**Product**

Portable four-rotor electric drone with landing legs. It carries interchangeable camera gimbals and other payloads.

**Who needs it**

- Power-line inspectors, patrols and search teams, who drive to a site and fly from rough ground.
- They order it from a small specialist's catalogue and expect to change batteries and payloads themselves.
- Volume: 100 aircraft a year.

**Flight**

- Size class: 900 mm diagonally between rotor axes.
- Payload: up to 5 kg.
- Endurance: 68 minutes in hover without payload.
- Holds position in force 6 wind (up to 13.8 m/s).
- Built-in forward 4K camera; video and control link at 1.4 GHz.

**Carrying and setting up**

- At most 8 kg with its battery, without payload.
- Packs into a case of 550 x 450 x 500 mm inside, with nothing taken off.
- One person has it ready to fly within 2 minutes of opening the case, without tools.
- Batteries are changed without tools.

**Payload connection**

- Existing payloads have a round plug for a 59 mm bore, with a keyway for a key 8 mm wide and 7 mm deep, and sprung latches.
- They draw up to 2 A at 44.4 V, and exchange data and video with the aircraft.
- On level ground there must be room for a payload 230 mm high below the connection.

**Ground handling and environment**

- Survives a hard landing at full load, one side first, at 3 g.
- Works from -20 to 55 °C and in rain showers.

**Open**

Layout, materials, processes and suppliers are the designer's choice.

---

## What 68 minutes and 5 kg demand

Rotor axes 900 mm apart diagonally stand 900/√2 = 636 mm from their neighbours. Propellers of 584 mm leave 52 mm between tips and sweep 4 × π × 0.292² = 1.07 m².

Ideal hover power is T^1.5/√(2ρA): 429 W at 8 kg and 351 W at 7 kg. I estimate that 59% of the battery's power reaches the air, so the battery gives about 730 W or 600 W. A 755 Wh pack, used to 90%, then lasts 56 or 68 minutes. Endurance, not the 8 kg limit, sets the target: 7 kg. The sums below use it. The pieces and leads as drawn add up to about 7.5 kg, so forces at full load come out 4% higher.

Load cases:

- **Flight:** 12 kg, 118 N, or 29 N a rotor on average.
- **Gusts and handling:** 100 N at one rotor, nearly twice its top thrust. At 288 mm from the hinge's split this is 28.8 N m.
- **Landing:** 12 × 9.81 × 3 = 353 N on one skid.
- **An arm let fall while packing:** about 1.6 J.

## Choosing how it packs

| Choice | Taken | Alternative | Why it loses |
|---|---|---|---|
| Propeller | 584 mm | 457 mm | Power rises as 1/diameter: 767 W, 53 minutes |
| Arms | drop 90° | swing flat beside the hull | Pins on one side are 195 mm apart and each arm reaches 346 mm from its pin, so the two arms on a side would cross and need hinges at different heights |
| Arm lock | screwed collar round the joint | latch opposite the pin | 28.8 N m over 27 mm puts 1.1 kN on pin and latch, and their play grows elevenfold at the rotor |
| Battery | slides into the belly from behind | on top, under the canopy | Every change opens six screws and the rain seal |
| Legs | two, on the frame | one under each pod | They turn inward with the dropped arms, leaving nothing to stand on |

With its blades laid along the arms, the packed aircraft measures about 452 x 340 x 447 mm. The hanging motors clear the ground by 22 mm, so it folds while standing.

## Rotors without gears

| Per rotor | Thrust | Speed | Torque |
|---|---|---|---|
| Hover, 7 kg | 17 N | 2,700 rpm | 0.42 N m |
| Hover, 12 kg | 29 N | 3,500 rpm | 0.72 N m |
| Top speed | 53 N | 4,700 rpm | 1.3 N m |

A bought 130 KV outrunner gives 1.1 N m continuously and 1.7 N m at peak, so it drives directly. Its two 8 x 16 x 5 mm bearings carry the thrust.

Each blade turns on a 7 mm post, 21 mm from the axis. A wave washer holds it by friction, and spin pulls it straight.

## An arm joint that is stiff by hand

The fixed socket and the moving sleeve meet face to face. A collar on the sleeve's M30 x 1.5 thread tightens on the socket's 1:7 cone. It bridges the split, so the pin carries no flight bending. At the flute roots the collar is a ring of 37.8/31.5 mm with a section modulus of 2,760 mm³: 28,800/2,760 = 10 MPa.

Just over eight turns free the hinge. A rubber buffer stops a falling arm with about 1 kN, an estimate to be tested, and two nylon jaws hold it folded.

The carbon tube, 25/23 mm, has a modulus of 435 mm³. Where it leaves the sleeve, 100 N × 255 mm gives 59 MPa.

## Frame and legs

Two 1.5 mm plates, 37 mm apart, clamp the arm sockets and leg holders. An arm's 33.7 N m at its socket screws becomes 33.7/0.0385 = 875 N in each plate, shared by four M3 screws.

The legs splay by 21°. A one-sided landing bends a leg with 353 N × 133 mm = 47 N m where it enters its holder, or 108 MPa in the tube. A shoulder takes the axial load, so the clamp need not. The legs leave 266 mm below the payload socket.

## Materials and processes for 100 a year

| Pieces | Material | Process | What it asks of the shape |
|---|---|---|---|
| Hull, pod covers | PC-ABS V0 | injection moulding | thin walls, 0.75° draft; the hull's arm bores are milled afterwards |
| Blades; lamp lenses | PA6-GF30; PC | injection moulding | lands at the blade edges |
| Canopy | ASA | vacuum forming | 8° draft, 1.7 mm left of 2 mm sheet |
| Plates | aluminium 7075-T6 | routing | round window corners |
| Arm sockets, sleeves | aluminium 7075-T6 | turning, milling | round bodies |
| Collars, gimbal socket | aluminium 6061-T6 | turning, milling | bores reached from the ends |
| Motor mounts, leg holders | aluminium 6061-T6 | milling | slit clamps |
| Propeller hubs, straps | aluminium 7075-T6 | milling | features reached from above and below |
| Hinge pins | stainless steel 420 | turning, hardening, grinding | plain shank |
| Skid tees, fold catches, battery door | PA12 | nylon powder printing | no draft |
| Feet | EPDM | rubber moulding | rounded end |
| Lead bushes, buffers; gasket, door pad | EPDM; foam | laser cutting | flat |
| Battery rails; damping tray | acetal; brass C260 | laser cutting, drilling | flat |
| Circuit boards | FR4 | etching, machine placing | varnished |

Moulds are a heavy commitment at this volume. I accept them for thin curved shells and for 800 blades a year that must match. Tubes, motors, speed controllers, battery, radio, camera and connectors are bought.

## Power and leads across the hinge

Hover draws 600/44.4 = 14 A. I estimate 66 A at full thrust and 80 A peaks, against 90 A battery contacts. Each arm has a 30 A plug and a 40 A controller.

Two 3.4 mm power leads and a 2 mm signal lead run inside each arm. They lie in a loose twist that pays out as the arm folds, and a rubber bush grips them in the socket. The payload's power pins stay dead until a seated payload closes their switch.

The flight controller floats on silicone balls. A brass tray brings it to 80 g: √(2,000 N/m / 0.08 kg)/2π = 25 Hz, below the rotors' 45 Hz in hover.

## Building and servicing it

1. Build up the lower plate and lay it in the hull.
2. Push the arm sockets out through the hull walls.
3. Fit the power board, upper plate, flight controller and payload socket.
4. Clamp in the legs.
5. Pin on the finished arms, screw the catches under them and plug in their leads.
6. Close the canopy, then fit battery and door.
7. Fit the propellers last, balanced to ISO 21940 G 6.3.

With the canopy open and the collar backed off, an arm comes off after its plug, signal lead, bush, catch and hinge pin. Two screws free a propeller with its blades still in place.

## Check against the brief

| Target | Verdict |
|---|---|
| 900 mm diagonal | met: 2 × 450 mm from the centre |
| 5 kg payload | met: top thrust is 212/118 = 1.8 times the weight; the payload hangs 108 mm ahead of the centre and the battery 42 mm behind it, so the balance point moves forward by (5 × 108 - 2.85 × 42)/12 = 35 mm and each front rotor carries about 33 N of its 53 N, which takes 0.81 N m of the motor's continuous 1.1 N m |
| 68 minutes | missed by my estimate: at about 7.5 kg hover takes 660 W, which gives 62 minutes; the pack must hold 660 × 68/60/0.9 = 831 Wh at its present size and 2.85 kg, with nothing to spare, so a hover test must check the 660 W before it is ordered; if no supplier has one, I must ask the buyer whether 62 minutes will do |
| At most 8 kg | not shown: about 7.5 kg, estimated; the stiffer tubes and the collars' sensing must fit into the 0.5 kg left, and the first complete aircraft must be weighed |
| Force 6 wind | to be tested; a drag area of 0.15 m² would mean 18 N and a 14° tilt when empty |
| 4K camera, 1.4 GHz link | met with bought modules |
| Case, 550 x 450 x 500 mm | met: 452 x 340 x 447 mm |
| Ready in 2 minutes | to be tested: four collars take 33 turns in all |
| No tools for setup or battery | met: collars, sprung latch and winged stud |
| Payload plug, 2 A at 44.4 V | met for size and current: 59 mm bore, 8 x 7 mm key, 3 A pins and fuse; data and video have a lead each; not shown for latches and contacts: before release, the buyer's payload drawings must confirm the latches' places, the pin layout and the link that switches the power on |
| 230 mm payload height | met: 266 mm |
| 3 g landing on one side | to be tested, above all the bonded nylon tees |
| -20 to 55 °C, showers | to be tested |
| 100 a year | processes suit it; not costed |

Trade-offs that I accept:

- With 5 kg, hover takes about 1,420 W and lasts about 29 minutes.
- Full thrust exceeds the motors' continuous torque, so it is for bursts.
- The hull sheds and drains water but is not sealed.
- Only washer friction holds the folded blades.

Risks that I don't accept, so no aircraft may be delivered before both are settled:

- Nothing warns of a loose collar. The flight controller must refuse to start the motors until all four are tight. What senses this has still to be worked out: a quarter turn moves a collar only 0.4 mm along the arm.
- I expect a locked arm to ring near hover speed, which is why the propellers are balanced so closely. One chipped blade undoes that balance, so a tap test must find the arm's frequency and a stiffer, dearer tube must lift it clear of hover's 45 to 62 Hz, the upper end being the front rotors with 5 kg aboard.

The model doesn't have these changes yet, nor the larger battery: it still has the 755 Wh pack, the 25/23 mm arm tubes and nothing that senses a loose collar.

design.py (build123d, millimetres) builds the pieces and their assembly, and ends with product, the parts list, where each made piece names the folder of its shop programs. Its other words: bodies: what moves as one, the first standing still; joins: how the copies of a body hold; joints: a tree, each at 0 in the pose drawn; stops: copies that meet at the end of a range; followers: pushed along until they touch; cables: drawn only; order: each copy with the way it comes from, and how far; show: about six seconds of the product at work; limbs: a latch, tab or flap that bends as part of its piece; carries: the load of its use; yearly: how many are made in a year; spec: the ratings, loads, sizes and flows of such a product; drives: what moves each axis; tools: tool points with their payload; balances: it walks, flies, swims or balances. Part 1 of 4:

FILE: design.py
"""Portable folding quadcopter, 900 mm wheelbase. The nose points to -y."""

import functools
import math

from build123d import *


# Layout. An arm's own x runs outward along its tube.
WHEELBASE = 900
ROTOR_R = WHEELBASE / 2
ARM_Z = 380
ARM_ANGLES = (45, 135, 225, 315)
ROTOR_HANDS = (1, -1, 1, -1)  # 1 turns anticlockwise, seen from above
ROTOR_PARKED = (132.5, 46.5, 137, 36.5)  # where each propeller points
M3_CLEAR, M4_CLEAR = 3.4, 4.5
INSERT_M3, INSERT_DEPTH = 4, 5.5  # holes for heat-set inserts
KEY_PIN, KEY_AT, KEY_TIP, KEY_NOTCH = (2.5, 6), 1.4, 9.4, (2.55, 3)  # ISO 2338 pin that clocks a tube: from the tube's end, from its axis; the tube's notch

# Frame: two plates with the arm sockets between them. Heights count from the lower plate's underside.
PLATE_T, FRAME_GAP = 1.5, 37
AXIS_H = PLATE_T + FRAME_GAP / 2
DECK = 2 * PLATE_T + FRAME_GAP
FRAME_Z = ARM_Z - AXIS_H
PLATE_INSET, PLATE_R = 3.6, 4
PLUG_WINDOW = (67, 36, 36)  # over each arm plug: its radius, length and width
UPPER_WINDOWS = [(0, -80, 30, 78), (0, 60, 30, 42), (0, 0, 84, 30), (40, 118, 26, 40), (36, -106, 22, 44)]  # x to each side, y, width, length
LATCH_WINDOW = (144, 36, 13)  # the battery's latch catches on its rear edge
LOWER_WINDOWS = [(0, 0, 44, 56), (0, 55, 44, 36), (0, -50, 56, 22), (44, 78, 26, 48), (0, *LATCH_WINDOW)]
LEAD_SLOT, NOSE_HOLE = (-85, 22, 10), (-104, 14)  # for the battery's leads, and for the grommet of those to camera and gimbal
HULL_SCREWS, HULL_SCREW_HOLE = [(84, -28), (84, 28), (67, 105)], 3.8

# Hull: it sheds rain, and is vented and drained, not sealed. Outlines list their right half, from nose to tail.
NOSE, TAIL = -144, 160
ARM_FACE = 130  # from the centre to the wall that an arm passes
STAR = [(54, NOSE), (76, -108), (114, -70), (102, 0), (114, 70), (76, 108), (60, TAIL)]
STAR_LOW = [(52, NOSE + 1), (75.3, -107.6), (111.3, -71.6), (101, 0), (111.3, 71.6), (75.3, 107.6), (58.4, TAIL)]
STAR_R = 7
HULL_WALL, HULL_RIM = 2, 40
CORNER_R, BAY_ROOT_R = 1.2, 0.6  # in the corners between its walls; round the bay's root, where the step is narrow
BELLY_ROOT = (-122, 146)  # between these the tub overhangs the belly, and the corner under it is round
CHIN_Z = -52
DRAFT = 0.75
BAY_Z, BAY_FRONT, BAY_HALF = -84, -70, 53.5  # battery bay behind the chin
BELLY = [  # height, nose, half widths at the nose, under the front arms, along the battery and at the tail, corner radius
    (2, NOSE + 1.4, 51.6, 70, 63.5, 55.9, 7),
    (-12, NOSE + 2, 51.6, 61, 58.5, 55.6, 9),
    (-26, NOSE + 2.7, 51.6, 57, 56.3, 55.2, 11),
    (-39, NOSE + 3.3, 51.6, 55.8, 55.4, 54.9, 13),
    (CHIN_Z, NOSE + 4, 51.6, 55, 54.9, 54.6, 15)]
BELLY_BREAKS = (-102, -40, 100, 148)
RUNNERS, GUIDES, RIB_T, RIB_ROOT_R = (-36, -12, 12, 36), (-45, 15, 75, 135), 1.6, 0.5  # ribs under and beside the battery
BAY_PLAY, BAY_FLARE, BAY_RAMP = 0.6, 30, 12  # to each side of the battery; degrees of the mouth's flare; length of the runners' ramps
BAY_KEY = (24, 10, 3)  # tooth in the mouth, which lets the battery in one way only: x, width and depth
BAY_SLOT, BAY_LANES, BAY_SLOTS = (16, 5), (-24, 0, 24), range(-52, 141, 12)  # the rotors' wash cools the battery through them
RAIL, RAIL_R, RAIL_AT, RAIL_SCREWS = (10, 216, 4), 3, (35, 48), (-83, -8, 67)  # acetal strips over the battery
RAIL_SINK, RAIL_RELIEF = 0.4, 6.2  # keeps their screws' heads off the battery; holes for the heads of the power board's screws
SPRUE_Y, DRAIN_D = 20, 6  # the sprue is drilled out to make a drain
WINDOW_Z, WINDOW_D, WINDOW_Y = -13, 16, NOSE + 2
VENT_X, VENT_Z, VENT = 14, 22, (12, 2)
MEMBRANE = (48, 0.3, 10)  # behind the vents: it passes air and no water
NOSE_TAB, NOSE_PIP = (20, 10, 11), (5, 0.8)  # widths at the rim and at the top, and height; the round boss on it
GASKET_W, GASKET_T, GASKET_GAP = 5, 3.2, 2.1  # closed-cell foam, squeezed by a third

# Canopy, from its lower edge
CANOPY_Z = HULL_RIM + GASKET_GAP
CANOPY_WALL, CANOPY_DECK, CANOPY_DRAFT = 1.7, 7.6, 8  # the wall is what forming leaves of 2 mm sheet
SHOULDER_INSET, SHOULDER_LEAN = 5, 22  # where the spine runs out at the rim
ROOF = [  # y, height of the crown, its half width, half width at the foot, height of the step there
    (NOSE - 4, 8.6, 33, 48, 0.2), (-114, 14, 35, 52, 0.8), (-70, 21.5, 36, 66, 1.5), (-20, 28, 36, 77, 4), (30, 31.5, 38, 79, 6),
    (72, 32, 43, 86, 6), (108, 31.5, 47, 86, 5.5), (130, 25, 40, 66, 3.5), (148, 13, 22, 38, 1), (TAIL + 4, 8.6, 17, 32, 0.2)]
HUMP_FOOT = [(27, 24), (57, 114), (26, 154)]
HUMP_TOP = [(20, 43), (42, 116), (19, 144)]
HUMP_FRONT, HUMP_SLOPE = 34.5, 6  # height of its top at the front edge, degrees of rise
CANOPY_SCREWS, CANOPY_HOLE = [(58, -114), (93, 12), (47, 148)], 3.8

# Arm hinge, from the face where its halves meet
SPLIT_R = 162
PIN_X, PIN_Z, PIN_D, PIN_HALF = -24, -11.5, 4, 10.5
PIN_HEAD, PIN_TAIL, CLIP_D, CLIP_T = (6.5, 1.5), 2.2, 3.2, 0.6  # groove for a DIN 6799 clip
BLOCK_X, BLOCK_W, BLOCK_D = (-62, -36), 27, 44  # inside the hull
SOCKET_SCREWS = [(x, y) for x in (-57, -41) for y in (-9, 9)]  # M3
SOCKET_KEY, SOCKET_KEY_X, SOCKET_KEY_PLAY = (16, 6, 1.3), -49, (0.3, 0.06)  # in a slot of the upper plate, it sets the arm's direction
SOCKET_BORE, PLUG_WAY, PLUG_WAY_Z = 20, (20, 11), 1  # socket's bore and slot in the sleeve's floor: both pass an XT60 plug
ARM_LEADS = [(2.5, 0, 3.4), (-2.5, 0, 3.4), (0, 4, 2)]  # plus, minus and signal: y, z and diameter
BUSH_T, BUSH_GRIP, BUSH_SLIT = 6, 0.8, 0.5  # rubber bush that grips them in the socket
NECK_D, NECK_END = 35, -13.5
NECK_SEAL_X, NECK_SEAL_W, NECK_SEAL_D, NECK_SEAL_CORD = -33.3, 2.6, 32, 2  # O-ring 32 x 2 in the hull's wall, fitted with silicone grease
NECK_BORE, NECK_LAND, NECK_LEAD_IN = NECK_D + 0.5, 1.9, 15  # the hull's bore; from the wall's face to the cone, and its degrees, on which the O-ring goes in (ISO 3601-2)
NECK_PAD, NECK_PAD_W, NECK_PAD_R, NECK_PAD_RAMP = 3.7, 39, 0.5, 1.5  # it thickens the wall inward for that cone: from the wall's face, width, radius at its foot, run of its ends
NECK_DEPTH = NECK_PAD + 0.5  # where the cone has left the pad
CONE_D, CONE_TAPER = 31.4, 1 / 7  # the socket's nose, on which the collar tightens
THREAD_D, THREAD_PITCH, THREAD_X, RELIEF_D = 30, 1.5, 12, 27.9  # M30 x 1.5 on the sleeve
TONGUE_W, TONGUE_PLAY, EYE_R = 10, 0.2, 4
TONGUE_TOP, TONGUE_BEVEL, TONGUE_ROOT_R = -6, 1, 3  # it runs into the sleeve's face with this radius
FORK_FLARE = (TONGUE_ROOT_R, TONGUE_ROOT_R)  # the fork's mouth opens to each side, clear of that radius
NOSE_RELIEF = (1, -10)  # depth, and the height below which the socket's face is cut back
FLANGE_D, FLANGE_L, SLEEVE_L, SLEEVE_FLOOR, SLEEVE_BORE = 31.4, 9, 33, 2, 14  # under the collar
SEAL_X, SEAL_W, SEAL_D, SEAL_CORD = 6.5, 2, 29, 1.5  # O-ring 29 x 1.5, which drags on the collar and keeps grit from its thread
FOLDED_BACK = PIN_X - FLANGE_D / 2 - PIN_Z  # where the tongue's back lies, folded
SLOT_END = FOLDED_BACK - 1.6  # the buffer stops a falling arm before the tongue gets here
COLLAR_MOUTH, COLLAR_D, COLLAR_TIP_D, COLLAR_TAPER = -11, 41, 35, (12, 26)
COLLAR_BORE = FLANGE_D + 0.06
FLUTES, FLUTE_R, FLUTE_AT = 12, 4.5, 23.4
TUBE_D, TUBE_BORE, TUBE_L = 25, 23, 248
TUBE_SEAT = TUBE_D + 0.1  # bores that a tube slides into
GLUE_GAP = 0.1

# Fold catch under each hinge. An arm let fall brings 1.6 J, which the buffer takes with about 1 kN;
# the jaws then hold the tongue with about 1.5 N m, 5 N at the motor
BUFFER = (10, 9, 10)  # 90 Shore A
CATCH_TOP, CATCH_H, CATCH_SINK = -AXIS_H - HULL_WALL - 0.2, 11, 1.7
CATCH_FOOT, CATCH_SCREW_X = (20, 8), -45  # its foot passes the hull and stands on the lower plate
CATCH_FACE = FOLDED_BACK - BUFFER[0]  # which backs the buffer
JAW_TIP, JAW_T, JAW_BARB, JAW_RAMP, JAW_FLANK = -15.5, 3, 0.8, 3, 60  # the jaws grow from that face, and bend by 1%; degrees of the flank that holds
JAW_SLOPE = 1 / math.tan(math.radians(JAW_FLANK))  # of that flank, and of the tongue's bevel that it lies on
JAW_RELIEF_L, JAW_RELIEF_W, JAW_RELIEF_H = 19, 1, 1.5  # bevel under each jaw, from its tip, in which the tongue's root swings

# Motor mount and pod, about the rotor axis and the arm's axis
TUBE_END = SPLIT_R + SLEEVE_FLOOR + TUBE_L - ROTOR_R
CLAMP_X, RIB_W, RIB_PITCH, RIB_D = -89, 8, 15, 33
EAR_Y, EAR_Z, CLAMP_SCREW_Y = 20.5, (-7, 5), 16.7
CLAMP_SCREWS = [(CLAMP_X + RIB_W / 2 + k * RIB_PITCH, side * CLAMP_SCREW_Y) for k in (0, 1) for side in (-1, 1)]
SLIT_W, SLIT_END = 1.5, -57
LOCATOR_X, LOCATOR_SEAT, LOCATOR_HOLE = CLAMP_X + RIB_W / 2, 16, 3.1  # M3 from below, whose tip in the tube sets the rotor upright
MOUNT_D, MOUNT_NECK, MOUNT_STEP, MOUNT_END, MOUNT_W = 30, -34, -28, 20, 30  # under the pod
STEP_Z, SEAT_Z, SEAT_T, WIRE_BORE = 3, 14, 4.5, 18
MOTOR_SCREWS = [(x, y) for x in (-9, 9) for y in (-9, 9)]  # M4
MOTOR_SCREW_SINK = 0.5  # their heads lie below the seat's underside
ESC_SCREWS = [(-19, 0), (15, 0)]  # M3
ESC_X, ESC_W, ESC_T = (-24, 20), 24, 10  # speed controller
POD_WALL, POD_TOP, POD_MOUTH = 1.6, 18, 57
POD = [  # x, half width, underside, top, height of the widest line, fullness above and below it
    (-65.5, 16.9, -16.9, 16.9, 0, 2, 2), (-53, 17.3, -17.5, 17.3, 0.5, 2.1, 2), (-42, 18.4, -18.2, 19, 4, 2.5, 2),
    (-30, 22.5, -19.6, 25, 9, 2.8, 1.9), (-18, 29.5, -21, 31, 14, 3, 1.7), (-6, 33.2, -22.6, 34, 16, 3, 1.65),
    (6, 33.2, -24.3, 34, 16, 3, 1.65), (16, 29.8, -25.8, 34, 16, 3, 1.8), (24, 23.8, -27.2, 34, 16, 3, 2.1),
    (29.5, 16.3, -27, 34, 16, 3, 2.5), (32, 10.8, -24, 34, 16, 3, 3), (33, 7.8, -20.5, 34, 16, 3, 3.4)]
POD_CORNER_R, POD_CORNER_SINK = POD_WALL / 2, 0.03  # inside, between top and flank; its edges end under their faces
POD_SCREWS, POD_BOSS = [(-25, -10), (3, -12)], 8  # x and z; diameter of the bosses
POD_KEEL = (-5, -20.5, 6, 8)  # boss across the underside: x, z, diameter and reach to each side
POD_SCREW_SEAT, POD_PILOTS, POD_SEAM = 5, (14, 16.5), 0.02  # the pilot holes core their bosses out to the wall
LENS, LENS_Z, LENS_X = (20, 8), -2, (30, 33.4)

# Motor: 6212 outrunner, from its mounting face
BELL_D, BELL_Z, BELL_SEAT = 68, (5, 21), 26
STATOR_D, STATOR_Z, STATOR_TEETH, MAGNETS = 62, (6.5, 18.5), 24, 28
MOTOR_FOOT_D, MOTOR_FOOT_T, MOTOR_TUBE_D = 56, 4, 22
SHAFT_D, BEARING_D, BEARING_W, BEARING_Z = 8, 16, 5, (3, 15)  # two 688 bearings
SPIGOT_D, HUB_SCREW_X = 4, 6

# Propeller: 23 inch, folding. Its blades are paired by static moment, and it is balanced as a whole to ISO 21940 G 6.3, 2 g mm.
PROP_D, PIVOT_R, TOP_RPM = 584, 21, 4700
HUB_W, HUB_T, STRAP_T, STRAP_SLOT = 17, 3.5, 3, (24, 7)
POST_D, WASHER_D, WASHER_T, HUB_LEAD_IN = 7, 16, 0.5, 0.4
BLADE_ROOT_W, BLADE_ROOT_T, BLADE_BORE = 18, 5, POST_D + 0.2
SPRING_T, SPRING_FREE, SPRING_GAP = 0.4, 1.1, 0.7  # wave washer that presses on each blade with about 40 N
HUB_H = HUB_T + BLADE_ROOT_T + 2 * WASHER_T + SPRING_GAP
PILLAR_X = PIVOT_R - BLADE_ROOT_W / 2 - 0.7
BLADE_SHANK = (PIVOT_R + 12, BLADE_ROOT_W / 2, 0, -BLADE_ROOT_W / 2, 0, BLADE_ROOT_T)
BLADE = [  # radius; leading edge ahead and up; trailing edge ahead and up; thickness
    (48, 11.5, 2.5, -26, -7, 4.4), (72, 14, 3.5, -27, -8, 4.2), (112, 15, 4, -24, -5.5, 3.6), (160, 14, 3.5, -20, -3.5, 3),
    (210, 12, 1, -16.5, -3.8, 2.4), (250, 10, -2, -13.8, -5.4, 1.95), (274, 7.5, -4.6, -12.2, -7.1, 1.65), (PROP_D / 2 - 1, 0.5, -7.1, -11, -8.5, 1.3)]
CHORD_STEPS = (0, 0.08, 0.22, 0.4, 0.62, 0.82, 1)
BLADE_NOSE, BLADE_EDGE = 0.9, 0.6  # lands at the leading and trailing edges
CAMBER = 0.16  # four times the arch, as a share of the chord

# Landing gear. A leg's own z runs up along its tube, from the skid's axis.
FOOT_D, FOOT_L, FOOT_SEAT, FOOT_GROOVE, FOOT_GRIP = 32, 34, 26, 15, 0.8
SKID_X, SKID_D, SKID_BORE, SKID_L = 210, 20, 18, 320
LEG_SPLAY, LEG_START, LEG_L = 21, 13, 389
LEG_REACH = (ARM_Z - FOOT_D / 2) / math.cos(math.radians(LEG_SPLAY))  # to the middle of the frame
HOLDER_X = SKID_X - LEG_REACH * math.sin(math.radians(LEG_SPLAY))
LEG_TOP = LEG_START + LEG_L - LEG_REACH  # the holder's shoulder, which takes the landing loads
HOLDER_D, HOLDER_LUGS, HOLDER_FILLET, HOLDER_SHOULDER_D, HOLDER_LEAD_IN = 31, (11, 46), 7.5, 22, 0.5  # a slit clamp inside the hull
HOLDER_SCREW, HOLDER_CLAMP, HOLDER_SLIT_END = (5, 18.5), (17.5, -4), 6  # x and y of the plates' screws; y and z of the clamp screw
LEG_ACCESS_Z, LEG_ACCESS_D = 29, 12  # plugged way to the clamp screw
TEE_L, TEE_D, TEE_H, TEE_SOCKET_D = 70, 25, 44, 30
TEE_BOLTS, TEE_PAD_D = [(30, 15), (0, 12.5)], 8  # across leg and skid: height, and the seats to each side
BARREL, BARREL_HEAD, BARREL_DEPTH, BARREL_HOLE = (4, 24), (7, 1.6), 16, 4.2  # their low sleeve nuts, whose barrels bear on the tubes

# Gimbal socket and aerials
GIMBAL_Y, GIMBAL_D, GIMBAL_H, GIMBAL_WALL, GIMBAL_WEB = -108, 63, 42, 2, 3
GIMBAL_SPIGOT_D, GIMBAL_GAP = 55, 0.5  # the spigot passes the chin and meets the hangers, so that no plastic is clamped
GIMBAL_KEY, GIMBAL_KEY_R, GIMBAL_MARK = (8, 7), 4.2, (2, 1)  # rib down the bore, which lets the gimbal in one way only; the notch that marks it
GIMBAL_SCREWS = [(-15, -18), (15, -18), (-17, 17), (17, 17)]  # M3; they fit one way only
CONTACT_SCREWS, CONTACT_HOLE = [(-11, 5), (11, 5)], 12  # off the middle, so that the block fits one way only
GIMBAL_SLOTS = [(a + turn, sweep) for turn in (0, 180) for a, sweep in ((37, 21), (73, 1), (107, 1), (143, 21))]  # for the gimbal's latches: middle and sweep, degrees
GIMBAL_SLOT_Z, GIMBAL_SLOT_H, GIMBAL_SLOT_R = -26, 5, 8
GIMBAL_SLOT_AT = GIMBAL_D / 2 - GIMBAL_WALL + GIMBAL_SLOT_R - 0.5
AERIAL_AT, AERIAL_Z, AERIAL_L, SMA_D, SMA_L = (85, -45), -3, 162, 6.35, 11  # the rod screws on to an SMA bulkhead jack, 1/4-36

# Battery, door and electronics
BATTERY_W, BATTERY_L, BATTERY_Z = 99, 220, (-79.4, -5.4)
BATTERY_FRONT = BAY_FRONT + HULL_WALL
BATTERY_NOSE, BATTERY_BUTTON = (3, 8), (-21, -17)  # taper to each side, and its length; x and z of the pack's switch
LATCH_W, LATCH_L, LATCH_LOW, LATCH_TOP, LATCH_TRAVEL, LATCH_PLAY = 24, 18, -16, 2.5, 8, 0.8  # the pack's own sprung latch
CONTACT_D, CONTACT_TIP, CONTACT_FLOAT = 4.5, -1, 0.8  # pins of the battery socket, which give way to each side
COLLAR_TOP, CUP_D, CUP_TOP, SLEEVE_TOP = 2, 6, 6, 12  # their solder cups stand out of a collar, and are sleeved
PLUG_GRIP = 0.04  # by which a plug is wider than its socket
INLET, INLET_Z, INLET_SCREWS = (26, 22, 24), -15, [(-9, -73), (9, -73)]
DOOR_T, DOOR_TOP, DOOR_PIN, DOOR_PIN_D, DOOR_PIN_L, KNUCKLE_R, KNUCKLE_X = 2.5, 19, (TAIL + 3.5, -90), 3, 32, 3.5, 12
DOOR_RIBS, DOOR_RIB_T = [(10, 0, 86), (32, 10, 86)], 2  # x to each side; their ends, above the pin
DOOR_WINDOW, DOOR_VENT, DOOR_VENTS = 17, (15, 3), [(x, z) for x in (-21, 0, 21) for z in (-46, -40, -34)]  # a finger reaches the pack's switch through the window
DOOR_POST, DOOR_POST_D = (42, -30), 8  # hard stops behind the pack, should its latch not have caught
DOOR_HANGS, DOOR_OPEN = 180, 270  # it hangs free, and folds on until its ribs lie on the belly
STUD_Z, BUTTON_Z, TAIL_HOLE = 10, 29, 12.2
STUD_D, STUD_NECK, STUD_BAR, STUD_GRIP, STUD_WING = 5, 2.4, 2.2, 5, (22, 3, 6.8)  # captive quarter-turn stud; its bar lies so far behind the door
PAD, PAD_Z = (80, 26, 10), -64  # foam spring that takes up the latch's play, with about 50 N
CAMERA, CAMERA_Y, CAMERA_SCREW_X = (22, 18, 26), -125, 6
RADIO, RADIO_Y, RADIO_SCREWS = (44, 56, 14), 106, [(-16, -22), (16, 22), (16, -22), (-16, 22)]
GNSS_Y, GNSS_H, GNSS_SCREWS = 108, 20, [(0, 20), (-18, -10), (18, -10)]
BOARD_T = 1.6
POWER_OUTLINE = [(22, -50), (22, -40), (40, -22), (40, 22), (22, 40), (22, 58)]
POWER_H, POWER_SCREWS = 10, [(side * RAIL_AT[0], y) for side in (-1, 1) for y in (-13, 13)]
XT60_PINS, XT90_PINS, XT60_HOLE, XT90_HOLE = 7.2, 10.9, 2.7, 3.8
MR30, MR30_PINS, MR30_HOLE, MR30_SEAT, MR30_NOSE, MR30_TOP = (11.5, 5.3), 3.5, 1.9, 4, 6, 15  # Amass MR30, upright, for the payload; the heights count from the board
XT60_R, XT90_Y, MR30_AT = 33, -33, (33, 0)  # pins of the sockets on the power board
POWER_PORTS = {"supply": (12, 54.7, 90), "radio supply": (-36.7, 4, 180), "camera supply": (-36.7, -4, 180)}
FLIGHT_W, FLIGHT_SCREWS = 60, [(x, y) for x in (-25, 25) for y in (-25, 25)]
# Board and brass tray, 80 g, float on four hollow balls of 0.5 N/mm upright and 0.3 sideways: 25 and 20 Hz, where the rotors shake at 45 to 157 Hz
DAMPER_D, DAMPER_H, DAMPER_NECK, DAMPERS = 14, 10, 6.5, [(x, y) for x in (-14, 14) for y in (-24, 24)]
TRAY_T, TRAY_POST = 2, (4.2, 6)
FLIGHT_EDGE = FLIGHT_W / 2 - 3.3
FLIGHT_PORTS = {  # JST GH sockets: place, and the way that the mouth faces
    "motor 1": (FLIGHT_EDGE, 13, 0), "motor 2": (-FLIGHT_EDGE, 13, 180), "motor 3": (-FLIGHT_EDGE, -13, 180), "motor 4": (FLIGHT_EDGE, -13, 0),
    "camera": (-6, -FLIGHT_EDGE, 270), "gimbal": (6, -FLIGHT_EDGE, 270),
    "button": (-16, FLIGHT_EDGE, 90), "receiver": (-5, FLIGHT_EDGE, 90), "radio": (6, FLIGHT_EDGE, 90), "power": (16, FLIGHT_EDGE, 90)}
GH_WAYS = dict.fromkeys(FLIGHT_PORTS | POWER_PORTS, 4) | {"receiver": 6, "radio supply": 2, "camera supply": 2}

ON_FLOOR = (Align.CENTER, Align.CENTER, Align.MIN)
HANGING = (Align.CENTER, Align.CENTER, Align.MAX)


def both_sides(half):
    return [*half, *((-x, y) for x, y in reversed(half))]


def paired(points):
    return [(side * x, y) for x, y in points for side in (1, -1)]


def inset(points, by):
    """An anticlockwise polygon with each side moved inward."""
    moved = []
    for a, b, c in zip([points[-1], *points], points, [*points[1:], points[0]]):
        u, v = ((Vector(q) - Vector(p)).normalized() for p, q in ((a, b), (b, c)))
        shift = Vector(-u.Y - v.Y, u.X + v.X) * by / (1 + u.dot(v))
        moved.append((b[0] + shift.X, b[1] + shift.Y))
    return moved


def outline(half, radius, by=0.0, plane=Plane.XY):
    """A symmetric outline with round corners, drawn in by the given amount."""
    with BuildSketch(plane) as sketch:
        Polygon(*inset(both_sides(half), by), align=None)
        fillet(sketch.vertices(), radius)
    return sketch.sketch


def level(z):
    return Plane.XY.offset(z)


def edges_at(part, z):
    """The edges that lie level at a height."""
    return [edge for edge in part.edges() if all(abs((edge @ t).Z - z) < 1e-3 for t in (0, 0.5, 1))]


def roof_section(y, crown, top, foot, step, wall):
    half = [(top - wall / 4, crown - step / 3), (foot - 5 - wall / 2, CANOPY_DECK + step), (foot + 1 - wall / 2, CANOPY_DECK - 0.6), (foot + 1 - wall / 2, CANOPY_DECK - 3)]
    with BuildSketch(Plane.XZ.offset(wall / 2 * (y > HUMP_FOOT[1][1]) - y)) as sketch:
        Polygon(*((x, z - wall) for x, z in [*reversed(half), (0, crown), *((-x, z) for x, z in half)]), align=None)
        for x, radius in ((half[1][0], 6), (half[0][0], 20), (0, 300)):
            fillet([v for v in sketch.vertices() if abs(abs(v.X) - x) < 1e-4], radius)
    return sketch.sketch


@functools.cache
def canopy_body(wall=0.0, below=0.0):
    """The canopy's skin, or with a wall the room under it, which runs on below the rim: a deck, a spine on it and a hump at the rear."""
    lean, shoulder = (math.tan(math.radians(a)) for a in (CANOPY_DRAFT, SHOULDER_LEAN))
    sections = [roof_section(*row, wall) for row in ROOF]
    skirt = [outline(STAR, STAR_R - wall, wall + z * lean, level(z)) for z in (-below, CANOPY_DECK - wall)]
    shoulders = [outline(STAR, 10, SHOULDER_INSET + 0.9 * wall + (z - CANOPY_DECK) * shoulder, level(z)) for z in (2, HUMP_FRONT + 4)]
    top = Plane(origin=(0, HUMP_TOP[0][1], HUMP_FRONT - wall), x_dir=(1, 0, 0)).rotated((HUMP_SLOPE, 0, 0))
    hump = [outline(HUMP_FOOT, 14 - wall, wall, level(CANOPY_DECK - 2 - wall / 2 - bool(wall))), outline([(x, y - HUMP_TOP[0][1]) for x, y in HUMP_TOP], 11 - 0.6 * wall, 0.6 * wall, top)]
    with BuildPart() as hood:
        loft(hump, ruled=True)
        fillet(hood.faces().sort_by(Axis.Z)[-1].edges(), 5 - wall)
    with BuildPart() as spine:
        loft(sections)
        loft(shoulders, ruled=True, mode=Mode.INTERSECT)
    with BuildPart() as canopy:
        loft(skirt, ruled=True)
        fillet(canopy.faces().sort_by(Axis.Z)[-1].edges(), 3.5 - wall)
        add([spine.part, hood.part])
    return canopy.part


@functools.cache
def hull_body(wall=0.0):
    """The hull's skin, or with a wall the room inside it."""
    tub = [outline(STAR_LOW, STAR_R, wall, level(wall - HULL_WALL)), outline(STAR, STAR_R, wall, level(HULL_RIM + wall))]
    belly = [outline([(front, nose), *zip((flare, side - 0.3, side, tail), BELLY_BREAKS), (tail, TAIL + 20)], radius - wall, wall, level(max(z, CHIN_Z + wall)))
             for z, nose, front, flare, side, tail, radius in BELLY]
    end = Plane(origin=(0, TAIL - 1.05 * wall, HULL_RIM), z_dir=(0, -1, 0.005 * wall))  # the tail wall has its draft inside
    floor = outline(STAR_LOW, PLATE_R, PLATE_INSET, level(wall - HULL_WALL))
    with BuildPart() as overhang:
        extrude(floor, amount=5)
        with Locations((0, sum(BELLY_ROOT) / 2)):
            Box(2 * ARM_FACE, BELLY_ROOT[1] - BELLY_ROOT[0], HULL_RIM, mode=Mode.INTERSECT)
    with BuildPart() as chin:
        loft(belly)
        split(bisect_by=end)
        if wall == HULL_WALL:
            fillet([*chin.faces().sort_by(Axis.Z)[0].edges(), *(edge for edge in chin.faces().sort_by(Axis.Y)[-1].edges() if abs(edge.center().X) > 1)], CORNER_R)
        add(overhang.part)
        fillet([edge for edge in edges_at(chin, wall - HULL_WALL) if edge.geom_type == GeomType.BSPLINE], CORNER_R + wall)
    with BuildPart() as bay:
        with BuildSketch(level(BAY_Z + wall)):
            with Locations((0, (BAY_FRONT + wall + TAIL + 20) / 2)):
                RectangleRounded(2 * (BAY_HALF - wall), TAIL + 20 - BAY_FRONT - wall, 6 - wall)
        extrude(amount=CHIN_Z - BAY_Z + 6, taper=-DRAFT)
        fillet(bay.edges().group_by(Axis.Z)[0], 3.5 - wall)
        split(bisect_by=end)
        if wall == HULL_WALL:
            fillet([edge for edge in bay.faces().sort_by(Axis.Y)[-1].edges() if edge.center().Z < CHIN_Z], CORNER_R)
    with BuildPart() as frame:
        loft(tub, ruled=True)
        fillet(frame.faces().sort_by(Axis.Z)[0].edges(), 3.5 - wall)
        split(bisect_by=end)
    with BuildPart() as hull:
        add([chin.part, bay.part])
        if not wall:
            fillet([edge for edge in edges_at(hull, CHIN_Z) if bay.part.distance_to(edge @ 0.5) < 0.01], BAY_ROOT_R)
        add(frame.part)
    return hull.part


def pod_section(x, half, low, high, widest, above, below):
    """Two half ovals that meet at the widest line; 2 is an ellipse, more is fuller."""
    turns, halves = [math.radians(a) for a in (22, 45, 68, 90, 112, 135, 158)], []
    for end, power in ((high, above), (low, below)):
        rise = end - widest
        reach = [(abs(math.cos(t)) ** power + math.sin(t) ** power) ** (-1 / power) for t in turns]
        points = [(x, half, widest), *((x, half * r * math.cos(t), widest + rise * r * math.sin(t)) for t, r in zip(turns, reach)), (x, -half, widest)]
        halves.append(Edge.make_spline(points, [(0, 0, 0.4 * rise), (0, 0, -0.4 * rise)], parameters=list(range(9)), scale=False))
    return Face(Wire(halves))


@functools.cache
def pod_body(wall=0.0):
    """The pod's skin, or with a wall the room inside it."""
    rows = POD if not wall else [(x + wall * (k == 0) - wall * max(x, 0) / POD[-1][0], half - wall, low + wall, high - wall, *rest) for k, (x, half, low, high, *rest) in enumerate(POD)]
    sections = [pod_section(*row) for row in rows]
    with BuildPart() as limits:  # the top and both ends have draft toward the flanks
        with BuildSketch(Plane.XZ):
            with Locations((rows[0][0] + 0.01, POD_TOP - wall)):
                Rectangle(rows[-1][0] - rows[0][0] - 0.02, 60, align=(Align.MIN, Align.MAX))
        extrude(amount=40, both=True, taper=DRAFT)
    with BuildPart() as pod:
        loft(sections)
        add(limits.part, mode=Mode.INTERSECT)
    return pod.part


def blade_section(r, lead, lead_z, trail, trail_z, thick, flat=False):
    """A cambered section between two lands; flat gives the plain section of the shank."""
    swell = (0, 1, 1, 1, 1, 1, 0) if flat else (0, 0.62, 0.95, 0.97, 0.7, 0.36, 0)
    upper, lower = [], []
    for t, s in zip(CHORD_STEPS, swell):
        land = thick if flat else BLADE_NOSE + (BLADE_EDGE - BLADE_NOSE) * t
        y, z = lead + (trail - lead) * t, lead_z + (trail_z - lead_z) * t + (0 if flat else CAMBER * (lead - trail) * t * (1 - t))
        upper.append((r - PIVOT_R, y, z + (land + s * (thick - land)) / 2))
        lower.append((r - PIVOT_R, y, z - (land + s * (thick - land)) / 2))
    skins = [Edge.make_spline(side, parameters=list(CHORD_STEPS)) for side in (upper, lower)]
    return Face(Wire([skins[0], Edge.make_line(upper[-1], lower[-1]), skins[1], Edge.make_line(lower[0], upper[0])]))


@functools.cache
def blade_body():
    sections = [blade_section(*row) for row in BLADE]
    shank = blade_section(*BLADE_SHANK, flat=True)
    with BuildPart() as blade:
        with BuildSketch():
            Circle(BLADE_ROOT_W / 2)
            Rectangle(BLADE_SHANK[0] - PIVOT_R, BLADE_ROOT_W, align=(Align.MIN, Align.CENTER))
        extrude(amount=BLADE_ROOT_T / 2, both=True)
        loft([shank, sections[0]], ruled=True)
        loft(sections)
    return blade.part


def turned(points, axis=Axis.X):
    """A solid of revolution from (along, diameter) pairs, about X or Z."""
    with BuildPart() as solid:
        with BuildSketch(Plane.XZ):
            Polygon(*((at, d / 2) if axis == Axis.X else (d / 2, at) for at, d in points), align=None)
        revolve(axis=axis)
    return solid.part


def tapped(d, depth):
    """A blind thread at its major diameter over the tap drill's hole, down from z = 0."""
    pitch = {3: 0.5, 4: 0.7}[d]
    core, floor = d - pitch, depth + 4 * pitch
    return turned([(0, 0), (0, d), (-depth, d), (-depth, core), (-floor, core), (-floor - 0.18 * core, 0)], Axis.Z)


def on_arms(points):
    """Places given along and across an arm, on all four arms."""
    return [tuple(Vector(x, y).rotate(Axis.Z, a))[:2] for a in ARM_ANGLES for x, y in points]


SOCKET_HOLES = on_arms([(SPLIT_R + x, y) for x, y in SOCKET_SCREWS])
SPACERS = paired(CANOPY_SCREWS[::2])
RAIL_HOLES = paired([(RAIL_AT[0], RAIL_AT[1] + y) for y in RAIL_SCREWS])
LEG_HOLES = paired([(HOLDER_X + AXIS_H * math.tan(math.radians(LEG_SPLAY)), 0)])
HOLDER_PLACES = [Rot(0, 0, a) * Pos(HOLDER_X, 0, AXIS_H) * Rot(0, -LEG_SPLAY, 0) for a in (0, 180)]
ARM_HINGES = [Rot(0, 0, a) * Pos(SPLIT_R, 0) for a in ARM_ANGLES]


def flank(y, z):
    """A point of the hull's skin, just behind its waist."""
    share = (z + HULL_WALL) / (HULL_RIM + HULL_WALL)
    waist, corner = (Vector(low) * (1 - share) + Vector(high) * share for low, high in zip(STAR_LOW[3:5], STAR[3:5]))
    return Vector(waist.X + (corner.X - waist.X) * y / corner.Y, y, z)


def square_to_flank(y, z):
    origin = flank(y, z)
    aft, up = flank(y + 1, z) - origin, flank(y, z + 1) - origin
    return Plane(origin, aft, aft.cross(up)).location


LEG_ACCESS = [Rot(0, 0, a) * square_to_flank(HOLDER_CLAMP[0], LEG_ACCESS_Z) for a in (0, 180)]


def holder_holes(side):
    """Screws of the leg holders in the lower (-1) or upper (1) plate."""
    return paired([(HOLDER_X - side * HOLDER_SCREW[0], way * HOLDER_SCREW[1]) for way in (1, -1)])


# ---------------------------------------------------------------- body

def make_canopy():
    with BuildPart() as canopy:
        add(canopy_body())
        add(canopy_body(CANOPY_WALL, 6), mode=Mode.SUBTRACT)
        with Locations(*paired(CANOPY_SCREWS)):
            Cylinder(CANOPY_HOLE / 2, 2 * CANOPY_DECK + 4, mode=Mode.SUBTRACT)
    return canopy.part


def make_canopy_gasket():
    with BuildPart() as gasket:
        extrude(outline(STAR, STAR_R), amount=GASKET_T)
        extrude(outline(STAR, STAR_R - GASKET_W, GASKET_W), amount=GASKET_T, mode=Mode.SUBTRACT)
    return gasket.part


def battery_opening():
    """The bay's mouth, flared through the tail wall, with the key at its top."""
    low, high = BATTERY_Z
    key_x, key_w, key_depth = BAY_KEY
    with BuildPart() as opening:
        for start, length, flare in ((TAIL - 5, 7, DRAFT), (TAIL - HULL_WALL, HULL_WALL + 0.5, BAY_FLARE)):
            with BuildSketch(Plane.XZ.offset(-start)):
                with Locations((0, (low + high) / 2)):
                    RectangleRounded(BATTERY_W + 2 * BAY_PLAY, high - low + 2 * BAY_PLAY, 4)
            extrude(amount=-length, taper=-flare)
        with BuildSketch(Plane.XZ.offset(5 - TAIL)):
            with Locations((key_x, high)):
                RectangleRounded(key_w, 2 * key_depth, 1.5)
        extrude(amount=-7, taper=DRAFT, mode=Mode.SUBTRACT)
    return opening.part


def door_lugs():
    near, far = KNUCKLE_X + 0.4, DOOR_PIN_L / 2 - 0.3
    with BuildPart() as lugs:
        with BuildSketch(Plane.YZ):
            with Locations(DOOR_PIN):
                Circle(KNUCKLE_R)
            Polygon((TAIL - 13, BAY_Z + 1), (DOOR_PIN[0] - 2, DOOR_PIN[1] - 2.85), (DOOR_PIN[0] + 2, DOOR_PIN[1] + 2.85), (TAIL - 0.5, BAY_Z), (TAIL - 0.5, BAY_Z + 1), align=None)
        extrude(amount=far + 1)
        with BuildSketch(level(BAY_Z + 2)):  # their flanks have draft downward and aft
            Polygon((near - 0.2, TAIL - 15), (far + 0.5, TAIL - 15), (far + 0.2, TAIL + 9), (near + 0.1, TAIL + 9), align=None)
        extrude(amount=-14, taper=DRAFT, mode=Mode.INTERSECT)
        mirror(about=Plane.YZ)
    return lugs.part


def bay_runner():
    """A rib under the battery, with round roots."""
    floor, top = BAY_Z + HULL_WALL, BATTERY_Z[0]
    with BuildPart() as runner:
        with BuildSketch(Plane.XZ.offset(1 - BATTERY_FRONT)) as section:
            Polygon(*both_sides([(RIB_T, floor - 0.5), (RIB_T, floor), (RIB_T / 2, floor), (RIB_T / 2, top)]), align=None)
            fillet(section.vertices().sort_by_distance((0, floor, 0))[:2], RIB_ROOT_R)
        extrude(amount=BATTERY_FRONT - TAIL)
        split(bisect_by=Plane(origin=(0, TAIL - 4 - BAY_RAMP, top), z_dir=(0, floor - 0.5 - top, -BAY_RAMP)))
    return runner.part


def neck_pad():
    """Behind the wall that an arm passes, from the floor to the rim."""
    face, half, run = ARM_FACE - NECK_PAD, NECK_PAD_W / 2, NECK_PAD_RAMP
    with BuildPart() as pad:
        with BuildSketch(Plane.XZ) as section:
            Polygon((face - 1, 0), (face - 1, -0.5), (ARM_FACE, -0.5), (ARM_FACE, HULL_RIM), (face + HULL_RIM * math.tan(math.radians(DRAFT)), HULL_RIM), (face, 0), align=None)
            fillet(section.vertices().sort_by_distance((face, 0, 0))[0], NECK_PAD_R)
        extrude(amount=NECK_PAD_W, both=True)
        with BuildSketch(level(-1)):
            Polygon(*((face + x, side * (half + run * x)) for x, side in ((-2, -1), (5, -1), (5, 1), (-2, 1))), align=None)
        extrude(amount=HULL_RIM + 2, taper=DRAFT, mode=Mode.INTERSECT)
    return pad.part


@functools.cache
def hull_moulding():
    """The hull as it leaves the mould."""
    floor, guide, (tab_w, tab_top, tab_h) = BAY_Z + HULL_WALL, BATTERY_W / 2 + BAY_PLAY, NOSE_TAB
    opening, lugs, runner, pad = battery_opening(), door_lugs(), bay_runner(), neck_pad()
    with BuildPart() as ribs:  # their rear ends are ramps
        with Locations(*((x, 0) for x in RUNNERS)):
            add(runner)
        with BuildSketch(level(floor - 0.5)):
            with Locations(*((0, y) for y in GUIDES)):
                Polygon((guide, -RIB_T / 2), (guide + 5, -RIB_T / 2), (guide + 5, RIB_T / 2 + 10), (guide, RIB_T / 2), align=None)
            mirror(about=Plane.YZ)
        extrude(amount=40, taper=DRAFT)
        with Locations(*(Rot(0, 0, a) for a in ARM_ANGLES)):
            add(pad)
        add(hull_body(HULL_WALL / 2), mode=Mode.INTERSECT)
    with BuildPart() as tab:  # the canopy's nose tucks behind it
        with BuildSketch(Plane.XZ.offset(-NOSE - 1)) as shield:
            Polygon(*both_sides([(tab_top / 2, HULL_RIM - tab_h / 2), (tab_w / 2, HULL_RIM), (tab_top / 2, HULL_RIM + tab_h / 2)]), align=None)
            fillet(shield.vertices(), 2)
        extrude(amount=3)
        with Locations(Location((0, NOSE - 2, HULL_RIM + 1), (90, 0, 0))):
            Cone(NOSE_PIP[0] / 2, NOSE_PIP[0] / 2 - NOSE_PIP[1], NOSE_PIP[1], align=ON_FLOOR)
        with BuildSketch(level(HULL_RIM)):
            with Locations((0, NOSE + 4.7)):
                Rectangle(2 * tab_w, 10)
        extrude(amount=tab_h, taper=-1, mode=Mode.SUBTRACT)
    with BuildPart() as hull:
        add(hull_body())
        with BuildSketch(level(-1)):  # bosses for the inserts
            with Locations(*paired(HULL_SCREWS)):
                Circle(INSERT_M3 + 0.2)
        extrude(amount=-INSERT_DEPTH - 0.5, taper=2)
        add(hull_body(HULL_WALL), mode=Mode.SUBTRACT)
        add([ribs.part, tab.part, lugs])
        with BuildSketch(Plane.XZ.offset(-WINDOW_Y - 1.6)):  # bezel of the camera's window
            with Locations((0, WINDOW_Z)):
                Circle(WINDOW_D / 2 + 2)
        extrude(amount=2.2)
        add(opening, mode=Mode.SUBTRACT)
        with Locations(*(Location((0, TAIL, z), (-90, 0, 0)) for z in (STUD_Z, BUTTON_Z))):
            Cylinder(TAIL_HOLE / 2, 20, mode=Mode.SUBTRACT)
        with BuildSketch(level(1)):
            with Locations(*LEG_HOLES):
                SlotOverall(TUBE_D + 4.4, TUBE_D + 1)
            for places, d in ((SOCKET_HOLES, 7), (holder_holes(-1), 8.4), (paired([AERIAL_AT]), 11)):  # they clear screw heads and nuts
                with Locations(*places):
                    Circle(d / 2)
            with Locations(*(hinge * Pos(CATCH_FACE - CATCH_FOOT[0] / 2, 0) for hinge in ARM_HINGES)):
                RectangleRounded(CATCH_FOOT[0] + 0.4, CATCH_FOOT[1] + 0.4, 2)
        extrude(amount=-HULL_WALL - 1.5, mode=Mode.SUBTRACT)
        with Locations(*paired(HULL_SCREWS)):
            Cylinder(INSERT_M3 / 2, INSERT_DEPTH, align=HANGING, mode=Mode.SUBTRACT)
        with Locations((0, GIMBAL_Y, CHIN_Z)):
            Cylinder(GIMBAL_SPIGOT_D / 2 + 0.4, 2 * HULL_WALL + 0.2, mode=Mode.SUBTRACT)
        with BuildSketch(level(BAY_Z)):
            with Locations(*((x, y) for x in BAY_LANES for y in BAY_SLOTS if x or abs(y - SPRUE_Y) > 20)):
                RectangleRounded(*BAY_SLOT, 2)
        extrude(amount=HULL_WALL + 0.1, mode=Mode.SUBTRACT)
        with Locations(Location((0, WINDOW_Y, WINDOW_Z), (90, 0, 0))):
            Cylinder(WINDOW_D / 2 + 0.15, 3, align=ON_FLOOR, mode=Mode.SUBTRACT)
            Cylinder(WINDOW_D / 2 - 1.5, 8, mode=Mode.SUBTRACT)
        with BuildSketch(Plane.XZ.offset(-NOSE)):
            with Locations(*paired([(VENT_X, VENT_Z)])):
                RectangleRounded(*VENT, 0.8)
        extrude(amount=4, both=True, mode=Mode.SUBTRACT)
    return hull.part


HULL_DRILLED = [  # place of the drill's start, which runs along its -z; diameter; depth
    *((Rot(0, 0, a) * Location((ARM_FACE + 2, 0, AXIS_H), (0, 90, 0)), NECK_D, 16) for a in ARM_ANGLES),
    (Location((0, SPRUE_Y, BAY_Z - 12), (180, 0, 0)), DRAIN_D, 18),
    (Location((DOOR_PIN_L / 2 + 2, *DOOR_PIN), (0, 90, 0)), DOOR_PIN_D + 0.05, DOOR_PIN_L + 5),  # the door's pin is bonded in
    *((place * Pos(0, 0, 2), LEG_ACCESS_D, 9) for place in LEG_ACCESS)]


def neck_bore():
    """The bore that a neck's O-ring seals in. The socket comes from inside, so the lead-in lies there."""
    mouth = NECK_BORE + 2 * (NECK_DEPTH - NECK_LAND) * math.tan(math.radians(NECK_LEAD_IN))
    return turned([(ARM_FACE + 2, 0), (ARM_FACE + 2, NECK_BORE), (ARM_FACE - NECK_LAND, NECK_BORE), (ARM_FACE - NECK_DEPTH, mouth), (ARM_FACE - NECK_DEPTH, 0)])


def make_hull():
    bore = neck_bore()
    with BuildPart() as hull:
        add(hull_moulding())
        for place, d, depth in HULL_DRILLED:
            with Locations(place):
                Cylinder(d / 2, depth, align=HANGING, mode=Mode.SUBTRACT)
        with Locations(*(Location((0, 0, AXIS_H), a) for a in ARM_ANGLES)):
            add(bore, mode=Mode.SUBTRACT)
    return hull.part


def rail_blank():
    with BuildPart() as blank:
        with BuildSketch():
            RectangleRounded(*RAIL[:2], RAIL_R)
            with Locations(*((0, y - RAIL_AT[1]) for x, y in POWER_SCREWS if x > 0)):
                Circle(RAIL_RELIEF / 2, mode=Mode.SUBTRACT)
        extrude(amount=RAIL[2])
    return blank.part


def make_battery_rail():
    with BuildPart() as rail:
        add(rail_blank())
        with Locations(*(Location((0, y, 0), (180, 0, 0)) for y in RAIL_SCREWS)):
            CounterSinkHole(M3_CLEAR / 2, M3_CLEAR + RAIL_SINK, counter_sink_angle=90)
    return rail.part


def make_battery_door():
    """About its hinge pin."""
    inner, top = TAIL - DOOR_PIN[0], DOOR_TOP - DOOR_PIN[1]
    crest = BAY_Z - DOOR_PIN[1]
    with BuildPart() as door:
        with BuildSketch(Plane.XZ.offset(-inner)) as leaf:
            Polygon((BAY_HALF - 1, 7), (BAY_HALF - 1, top - 20), (18, top - 20), (9, top), (-9, top), (-18, top - 20), (1 - BAY_HALF, top - 20), (1 - BAY_HALF, 7), align=None)
            fillet(leaf.vertices(), 4)
            Rectangle(2 * KNUCKLE_X, 8, align=(Align.CENTER, Align.MIN))
        extrude(amount=-DOOR_T)
        face = Plane.XZ.offset(-inner).shift_origin((0, inner, -DOOR_PIN[1]))
        with BuildSketch(face):
            with Locations(BATTERY_BUTTON):
                Circle(DOOR_WINDOW / 2)
            with Locations((0, STUD_Z)):
                Circle(STUD_D / 2 + 0.25)
            with Locations(*DOOR_VENTS):
                SlotOverall(*DOOR_VENT)
        extrude(amount=-DOOR_T, mode=Mode.SUBTRACT)
        with BuildSketch(face):
            with Locations(*paired([DOOR_POST])):
                Circle(DOOR_POST_D / 2)
        extrude(amount=TAIL - BATTERY_FRONT - BATTERY_L - LATCH_PLAY)
        for x, low, high in DOOR_RIBS:
            with BuildSketch(Plane.YZ.offset(x), Plane.YZ.offset(-x)):
                Polygon((inner + 1, low), (crest, low + 8), (crest, high - 8), (inner + 1, high), align=None)
            extrude(amount=DOOR_RIB_T / 2, both=True)
        with BuildSketch(Plane.YZ):
            Circle(KNUCKLE_R)
        extrude(amount=KNUCKLE_X, both=True)
        with Locations(Rot(0, 90, 0)):
            Cylinder(DOOR_PIN_D / 2 + 0.2, DOOR_PIN_L, mode=Mode.SUBTRACT)
    return door.part


def make_door_pad():
    with BuildPart() as pad:
        with BuildSketch():
            RectangleRounded(PAD[0], PAD[1], 6)
        extrude(amount=PAD[2])
    return pad.part


def plate_holes(side):
    """Screw holes of the lower (-1) or upper (1) plate, by diameter."""
    if side > 0:
        return {M3_CLEAR: [*SOCKET_HOLES, *paired(CANOPY_SCREWS), *((x, GNSS_Y + y) for x, y in GNSS_SCREWS)], M4_CLEAR: holder_holes(1), DAMPER_NECK: DAMPERS}
    return {M3_CLEAR: [*SOCKET_HOLES, *SPACERS, *POWER_SCREWS, *RAIL_HOLES, *INLET_SCREWS, *paired([(CAMERA_SCREW_X, CAMERA_Y)]), *((x, GIMBAL_Y + y) for x, y in GIMBAL_SCREWS), *((x, RADIO_Y + y) for x, y in RADIO_SCREWS)],
            HULL_SCREW_HOLE: paired(HULL_SCREWS), M4_CLEAR: holder_holes(-1) + on_arms([(SPLIT_R + CATCH_SCREW_X, 0)]), 6.8: paired([AERIAL_AT])}


def plate_shape(side):
    """Outline and windows of the lower (-1) or upper (1) plate."""
    edge = outline(STAR_LOW, PLATE_R, PLATE_INSET)
    with BuildSketch() as plate:
        add(edge)
        for x, y, width, length in UPPER_WINDOWS if side > 0 else LOWER_WINDOWS:
            with Locations(*(paired([(x, y)]) if x else [(0, y)])):
                RectangleRounded(width, length, 6, mode=Mode.SUBTRACT)
        if side > 0:
            with Locations(*(Rot(0, 0, a) * Pos(PLUG_WINDOW[0], 0) for a in ARM_ANGLES)):
                RectangleRounded(*PLUG_WINDOW[1:], 8, mode=Mode.SUBTRACT)
            with Locations(*(hinge * Pos(SOCKET_KEY_X, 0) for hinge in ARM_HINGES)):
                SlotOverall(*SOCKET_KEY[:2], mode=Mode.SUBTRACT)
        else:
            with Locations((0, LEAD_SLOT[0])):
                SlotOverall(*LEAD_SLOT[1:], mode=Mode.SUBTRACT)
            with Locations((0, NOSE_HOLE[0])):
                Circle(NOSE_HOLE[1] / 2, mode=Mode.SUBTRACT)
            with Locations(*LEG_HOLES):
                SlotOverall(TUBE_D + 4.4, TUBE_D + 1, mode=Mode.SUBTRACT)
    return plate.sketch


def frame_plate(side):
    shape = plate_shape(side)
    with BuildPart() as plate:
        extrude(shape, amount=PLATE_T)
        for d, places in plate_holes(side).items():
            with Locations(*places):
                Hole(d / 2)
    return plate.part


def make_lower_plate():
    return frame_plate(-1)


def make_upper_plate():
    return frame_plate(1)


def gimbal_slot(angle, sweep):
    """What a T-slot cutter sweeps as it breaks through the socket's wall."""
    with BuildSketch(level(GIMBAL_SLOT_Z - GIMBAL_SLOT_H / 2)) as slot:
        SlotArc(CenterArc((0, 0), GIMBAL_SLOT_AT, angle - sweep / 2, sweep, mode=Mode.PRIVATE), 2 * GIMBAL_SLOT_R)
    return slot.sketch


GIMBAL_BORE = GIMBAL_D - 2 * GIMBAL_WALL
GIMBAL_OUTSIDE = [(HULL_WALL, GIMBAL_SPIGOT_D - 1), (HULL_WALL - 0.5, GIMBAL_SPIGOT_D), (-GIMBAL_GAP, GIMBAL_SPIGOT_D), (-GIMBAL_GAP, GIMBAL_D - 1), (-GIMBAL_GAP - 0.5, GIMBAL_D), (0.5 - GIMBAL_H, GIMBAL_D), (-GIMBAL_H, GIMBAL_D - 1)]


def gimbal_bore():
    """The bore with its key, which runs down to the mouth, so that it guides the gimbal before the pins touch."""
    with BuildSketch() as bore:
        Circle(GIMBAL_BORE / 2)
        with Locations((GIMBAL_BORE / 2, 0)):
            RectangleRounded(2 * GIMBAL_KEY[1], GIMBAL_KEY[0], 1, mode=Mode.SUBTRACT)
        fillet([v for v in bore.vertices() if abs(math.hypot(v.X, v.Y) - GIMBAL_BORE / 2) < 1e-4 and abs(abs(v.Y) - GIMBAL_KEY[0] / 2) < 1e-4], GIMBAL_KEY_R)
    return bore.sketch

def make_gimbal_socket():
    slots, bore = [gimbal_slot(*slot) for slot in GIMBAL_SLOTS], gimbal_bore()
    with BuildPart() as socket:
        add(turned([*GIMBAL_OUTSIDE, (-GIMBAL_H, CONTACT_HOLE), (HULL_WALL, CONTACT_HOLE)], Axis.Z))
        extrude(Pos(0, 0, -GIMBAL_WEB) * bore, amount=GIMBAL_H, dir=(0, 0, -1), mode=Mode.SUBTRACT)
        chamfer(socket.faces().sort_by(Axis.Z)[0].inner_wires()[0].edges(), 0.5)
        with Locations((GIMBAL_D / 2, 0, -GIMBAL_H)):
            Box(GIMBAL_D / 2, GIMBAL_MARK[0], 2 * GIMBAL_MARK[1], mode=Mode.SUBTRACT)
        for slot in slots:
            extrude(slot, amount=GIMBAL_SLOT_H, dir=(0, 0, 1), mode=Mode.SUBTRACT)
        with Locations(level(HULL_WALL)):
            with Locations(*GIMBAL_SCREWS):
                Hole(M3_CLEAR / 2, HULL_WALL + GIMBAL_WEB)
            with Locations(*CONTACT_SCREWS):
                CounterBoreHole(M3_CLEAR / 2, 3, HULL_WALL, HULL_WALL + GIMBAL_WEB)
    return socket.part


def make_power_board():
    with BuildPart() as board:
        extrude(outline(POWER_OUTLINE, 2), amount=BOARD_T)
        with Locations(*POWER_SCREWS):
            Hole(1.6)
        with Locations(*on_arms([(XT60_R, side * XT60_PINS / 2) for side in (1, -1)])):
            Hole(XT60_HOLE / 2)
        with Locations(*paired([(XT90_PINS / 2, XT90_Y)])):
            Hole(XT90_HOLE / 2)
        with Locations(MR30_AT):
            with GridLocations(0, MR30_PINS, 1, 3):
                Hole(MR30_HOLE / 2)
    return board.part


def make_flight_board():
    with BuildPart() as board:
        with BuildSketch():
            RectangleRounded(FLIGHT_W, FLIGHT_W, 4)
        extrude(amount=BOARD_T)
        with Locations(*FLIGHT_SCREWS):
            Hole(1.6)
    return board.part


def make_damping_tray():
    with BuildPart() as tray:
        with BuildSketch():
            RectangleRounded(FLIGHT_W, FLIGHT_W, 4)
        extrude(amount=TRAY_T)
        for places, d in ((FLIGHT_SCREWS, TRAY_POST[0]), (DAMPERS, DAMPER_NECK)):
            with Locations(*places):
                Hole(d / 2)
    return tray.part


# ---------------------------------------------------------------- arm

SOCKET_OUTSIDE = [(0, CONE_D - 1), (-0.5, CONE_D + 0.5 * CONE_TAPER), (NECK_END, CONE_D - NECK_END * CONE_TAPER), (NECK_END - 1, NECK_D), (BLOCK_X[1] - 0.5, NECK_D), (BLOCK_X[1] - 0.5, BLOCK_D), (BLOCK_X[0], BLOCK_D)]
SOCKET_INSIDE = [(BLOCK_X[0], SOCKET_BORE + 2), (BLOCK_X[0] + 1, SOCKET_BORE), (-1, SOCKET_BORE), (0, SOCKET_BORE + 2)]


def socket_slot():
    """The tongue's slot, seen from below, with a flared mouth, and reliefs in its corners."""
    half, (flare_l, flare) = (TONGUE_W + TONGUE_PLAY) / 2, FORK_FLARE
    edge = [(SLOT_END, -half), (-flare_l, -half), (flare_l, -half - 2 * flare), (10, -half - 2 * flare)]
    with BuildSketch() as slot:
        Polygon(*edge, *((x, -y) for x, y in reversed(edge)), align=None)
        with Locations((SLOT_END, 0)):
            with Locations((1.1, half - 1.1), (1.1, 1.1 - half)):
                Circle(1.7)
    return slot.sketch


def socket_flats():
    """Seats for the pin's head and its clip, seen from below."""
    with BuildSketch() as flats:
        with Locations((PIN_X, PIN_HALF + 8), (PIN_X, -PIN_HALF - 8)):
            RectangleRounded(12.5, 16, 2.2)
    return flats.sketch


def socket_key():
    with BuildSketch() as key:
        with Locations((SOCKET_KEY_X, 0)):
            SlotOverall(*(size - play for size, play in zip(SOCKET_KEY, SOCKET_KEY_PLAY)))
    return key.sketch


def make_arm_socket():
    slot, flats, key = socket_slot(), socket_flats(), socket_key()
    with BuildPart() as socket:
        add(turned(SOCKET_OUTSIDE + SOCKET_INSIDE))
        add(turned([(NECK_SEAL_X + side * NECK_SEAL_W / 2, d) for side, d in ((-1, NECK_SEAL_D), (1, NECK_SEAL_D), (1, BLOCK_D), (-1, BLOCK_D))]), mode=Mode.SUBTRACT)
        with BuildSketch(Plane.YZ.offset(BLOCK_X[0])):
            Circle(BLOCK_D)
            Rectangle(BLOCK_W, FRAME_GAP, mode=Mode.SUBTRACT)
        extrude(amount=BLOCK_X[1] - BLOCK_X[0], mode=Mode.SUBTRACT)
        extrude(Pos(0, 0, FRAME_GAP / 2) * key, amount=SOCKET_KEY[2])
        chamfer(socket.faces().sort_by(Axis.Z)[-1].edges(), 0.3)
        extrude(Pos(0, 0, PIN_Z + 5.5) * slot, amount=-NECK_D / 2, mode=Mode.SUBTRACT)
        extrude(Pos(0, 0, PIN_Z + 4.5) * flats, amount=-NECK_D / 2, mode=Mode.SUBTRACT)
        with Locations((0, 0, NOSE_RELIEF[1])):  # lets the sleeve's face swing past
            Box(2 * NOSE_RELIEF[0], NECK_D, 10, align=HANGING, mode=Mode.SUBTRACT)
        with Locations(Location((PIN_X, 0, PIN_Z), (90, 0, 0))):
            Hole(PIN_D / 2)
        with Locations(*(Rot(flip, 0, 0) * Pos(x, y, FRAME_GAP / 2) for flip in (0, 180) for x, y in SOCKET_SCREWS)):
            add(tapped(3, 7), mode=Mode.SUBTRACT)
        with Locations((CATCH_SCREW_X, 0)):  # M4 for the fold catch
            Cylinder(2, FRAME_GAP, align=HANGING, mode=Mode.SUBTRACT)
    return socket.part


def make_fold_catch():
    """Two jaws snap over the folded tongue's bevels; the face between them backs the buffer."""
    half, back = (TONGUE_W + TONGUE_PLAY) / 2, CATCH_FACE - CATCH_FOOT[0]
    crest = TONGUE_W / 2 - JAW_BARB
    barb = PIN_X - PIN_Z + TONGUE_TOP - (TONGUE_BEVEL - JAW_BARB) * JAW_SLOPE  # where its flank ends
    side = [(back, half + JAW_T), (JAW_TIP, half + JAW_T), (JAW_TIP, half + 0.5), (barb + 0.4, crest), (barb, crest), (barb - (half - crest) * JAW_SLOPE, half), (CATCH_FACE, half)]
    with BuildPart() as catch:
        with BuildSketch(level(CATCH_TOP)) as plan:
            Polygon(*((x, -y) for x, y in side), *reversed(side), align=None)
            fillet([v for v in plan.vertices() if abs(v.X - CATCH_FACE) < 1e-4], 0.5)
            fillet(plan.vertices().group_by(Axis.X)[0], 4)
        extrude(amount=-CATCH_H)
        with BuildSketch(Plane.YZ.offset(JAW_TIP)):  # ramps on top of the barbs, where the tongue meets them first
            Polygon(*both_sides([(crest, CATCH_TOP - JAW_RAMP), (half, CATCH_TOP)]), align=None)
        extrude(amount=PIN_X - JAW_TIP, mode=Mode.SUBTRACT)
        with BuildSketch(level(CATCH_TOP - CATCH_H)):
            with Locations((JAW_TIP, 0)):
                RectangleRounded(2 * JAW_RELIEF_L, 2 * (half + JAW_RELIEF_W), 2)
        extrude(amount=JAW_RELIEF_H, taper=math.degrees(math.atan(JAW_RELIEF_W / JAW_RELIEF_H)), mode=Mode.SUBTRACT)
        with BuildSketch(level(CATCH_TOP)):
            with Locations((CATCH_FACE - CATCH_FOOT[0] / 2, 0)):
                RectangleRounded(*CATCH_FOOT, 2)
        extrude(amount=-AXIS_H - CATCH_TOP)
        with Locations(Location((CATCH_SCREW_X, 0, CATCH_TOP - CATCH_H), (180, 0, 0))):
            CounterBoreHole(M4_CLEAR / 2, 4.2, CATCH_SINK)
    return catch.part


def make_fold_buffer():
    with BuildPart() as buffer:
        with BuildSketch():
            RectangleRounded(BUFFER[2], BUFFER[1], 1)
        extrude(amount=BUFFER[0])
    return buffer.part


SLEEVE_TAIL = PIN_X - EYE_R - 0.6
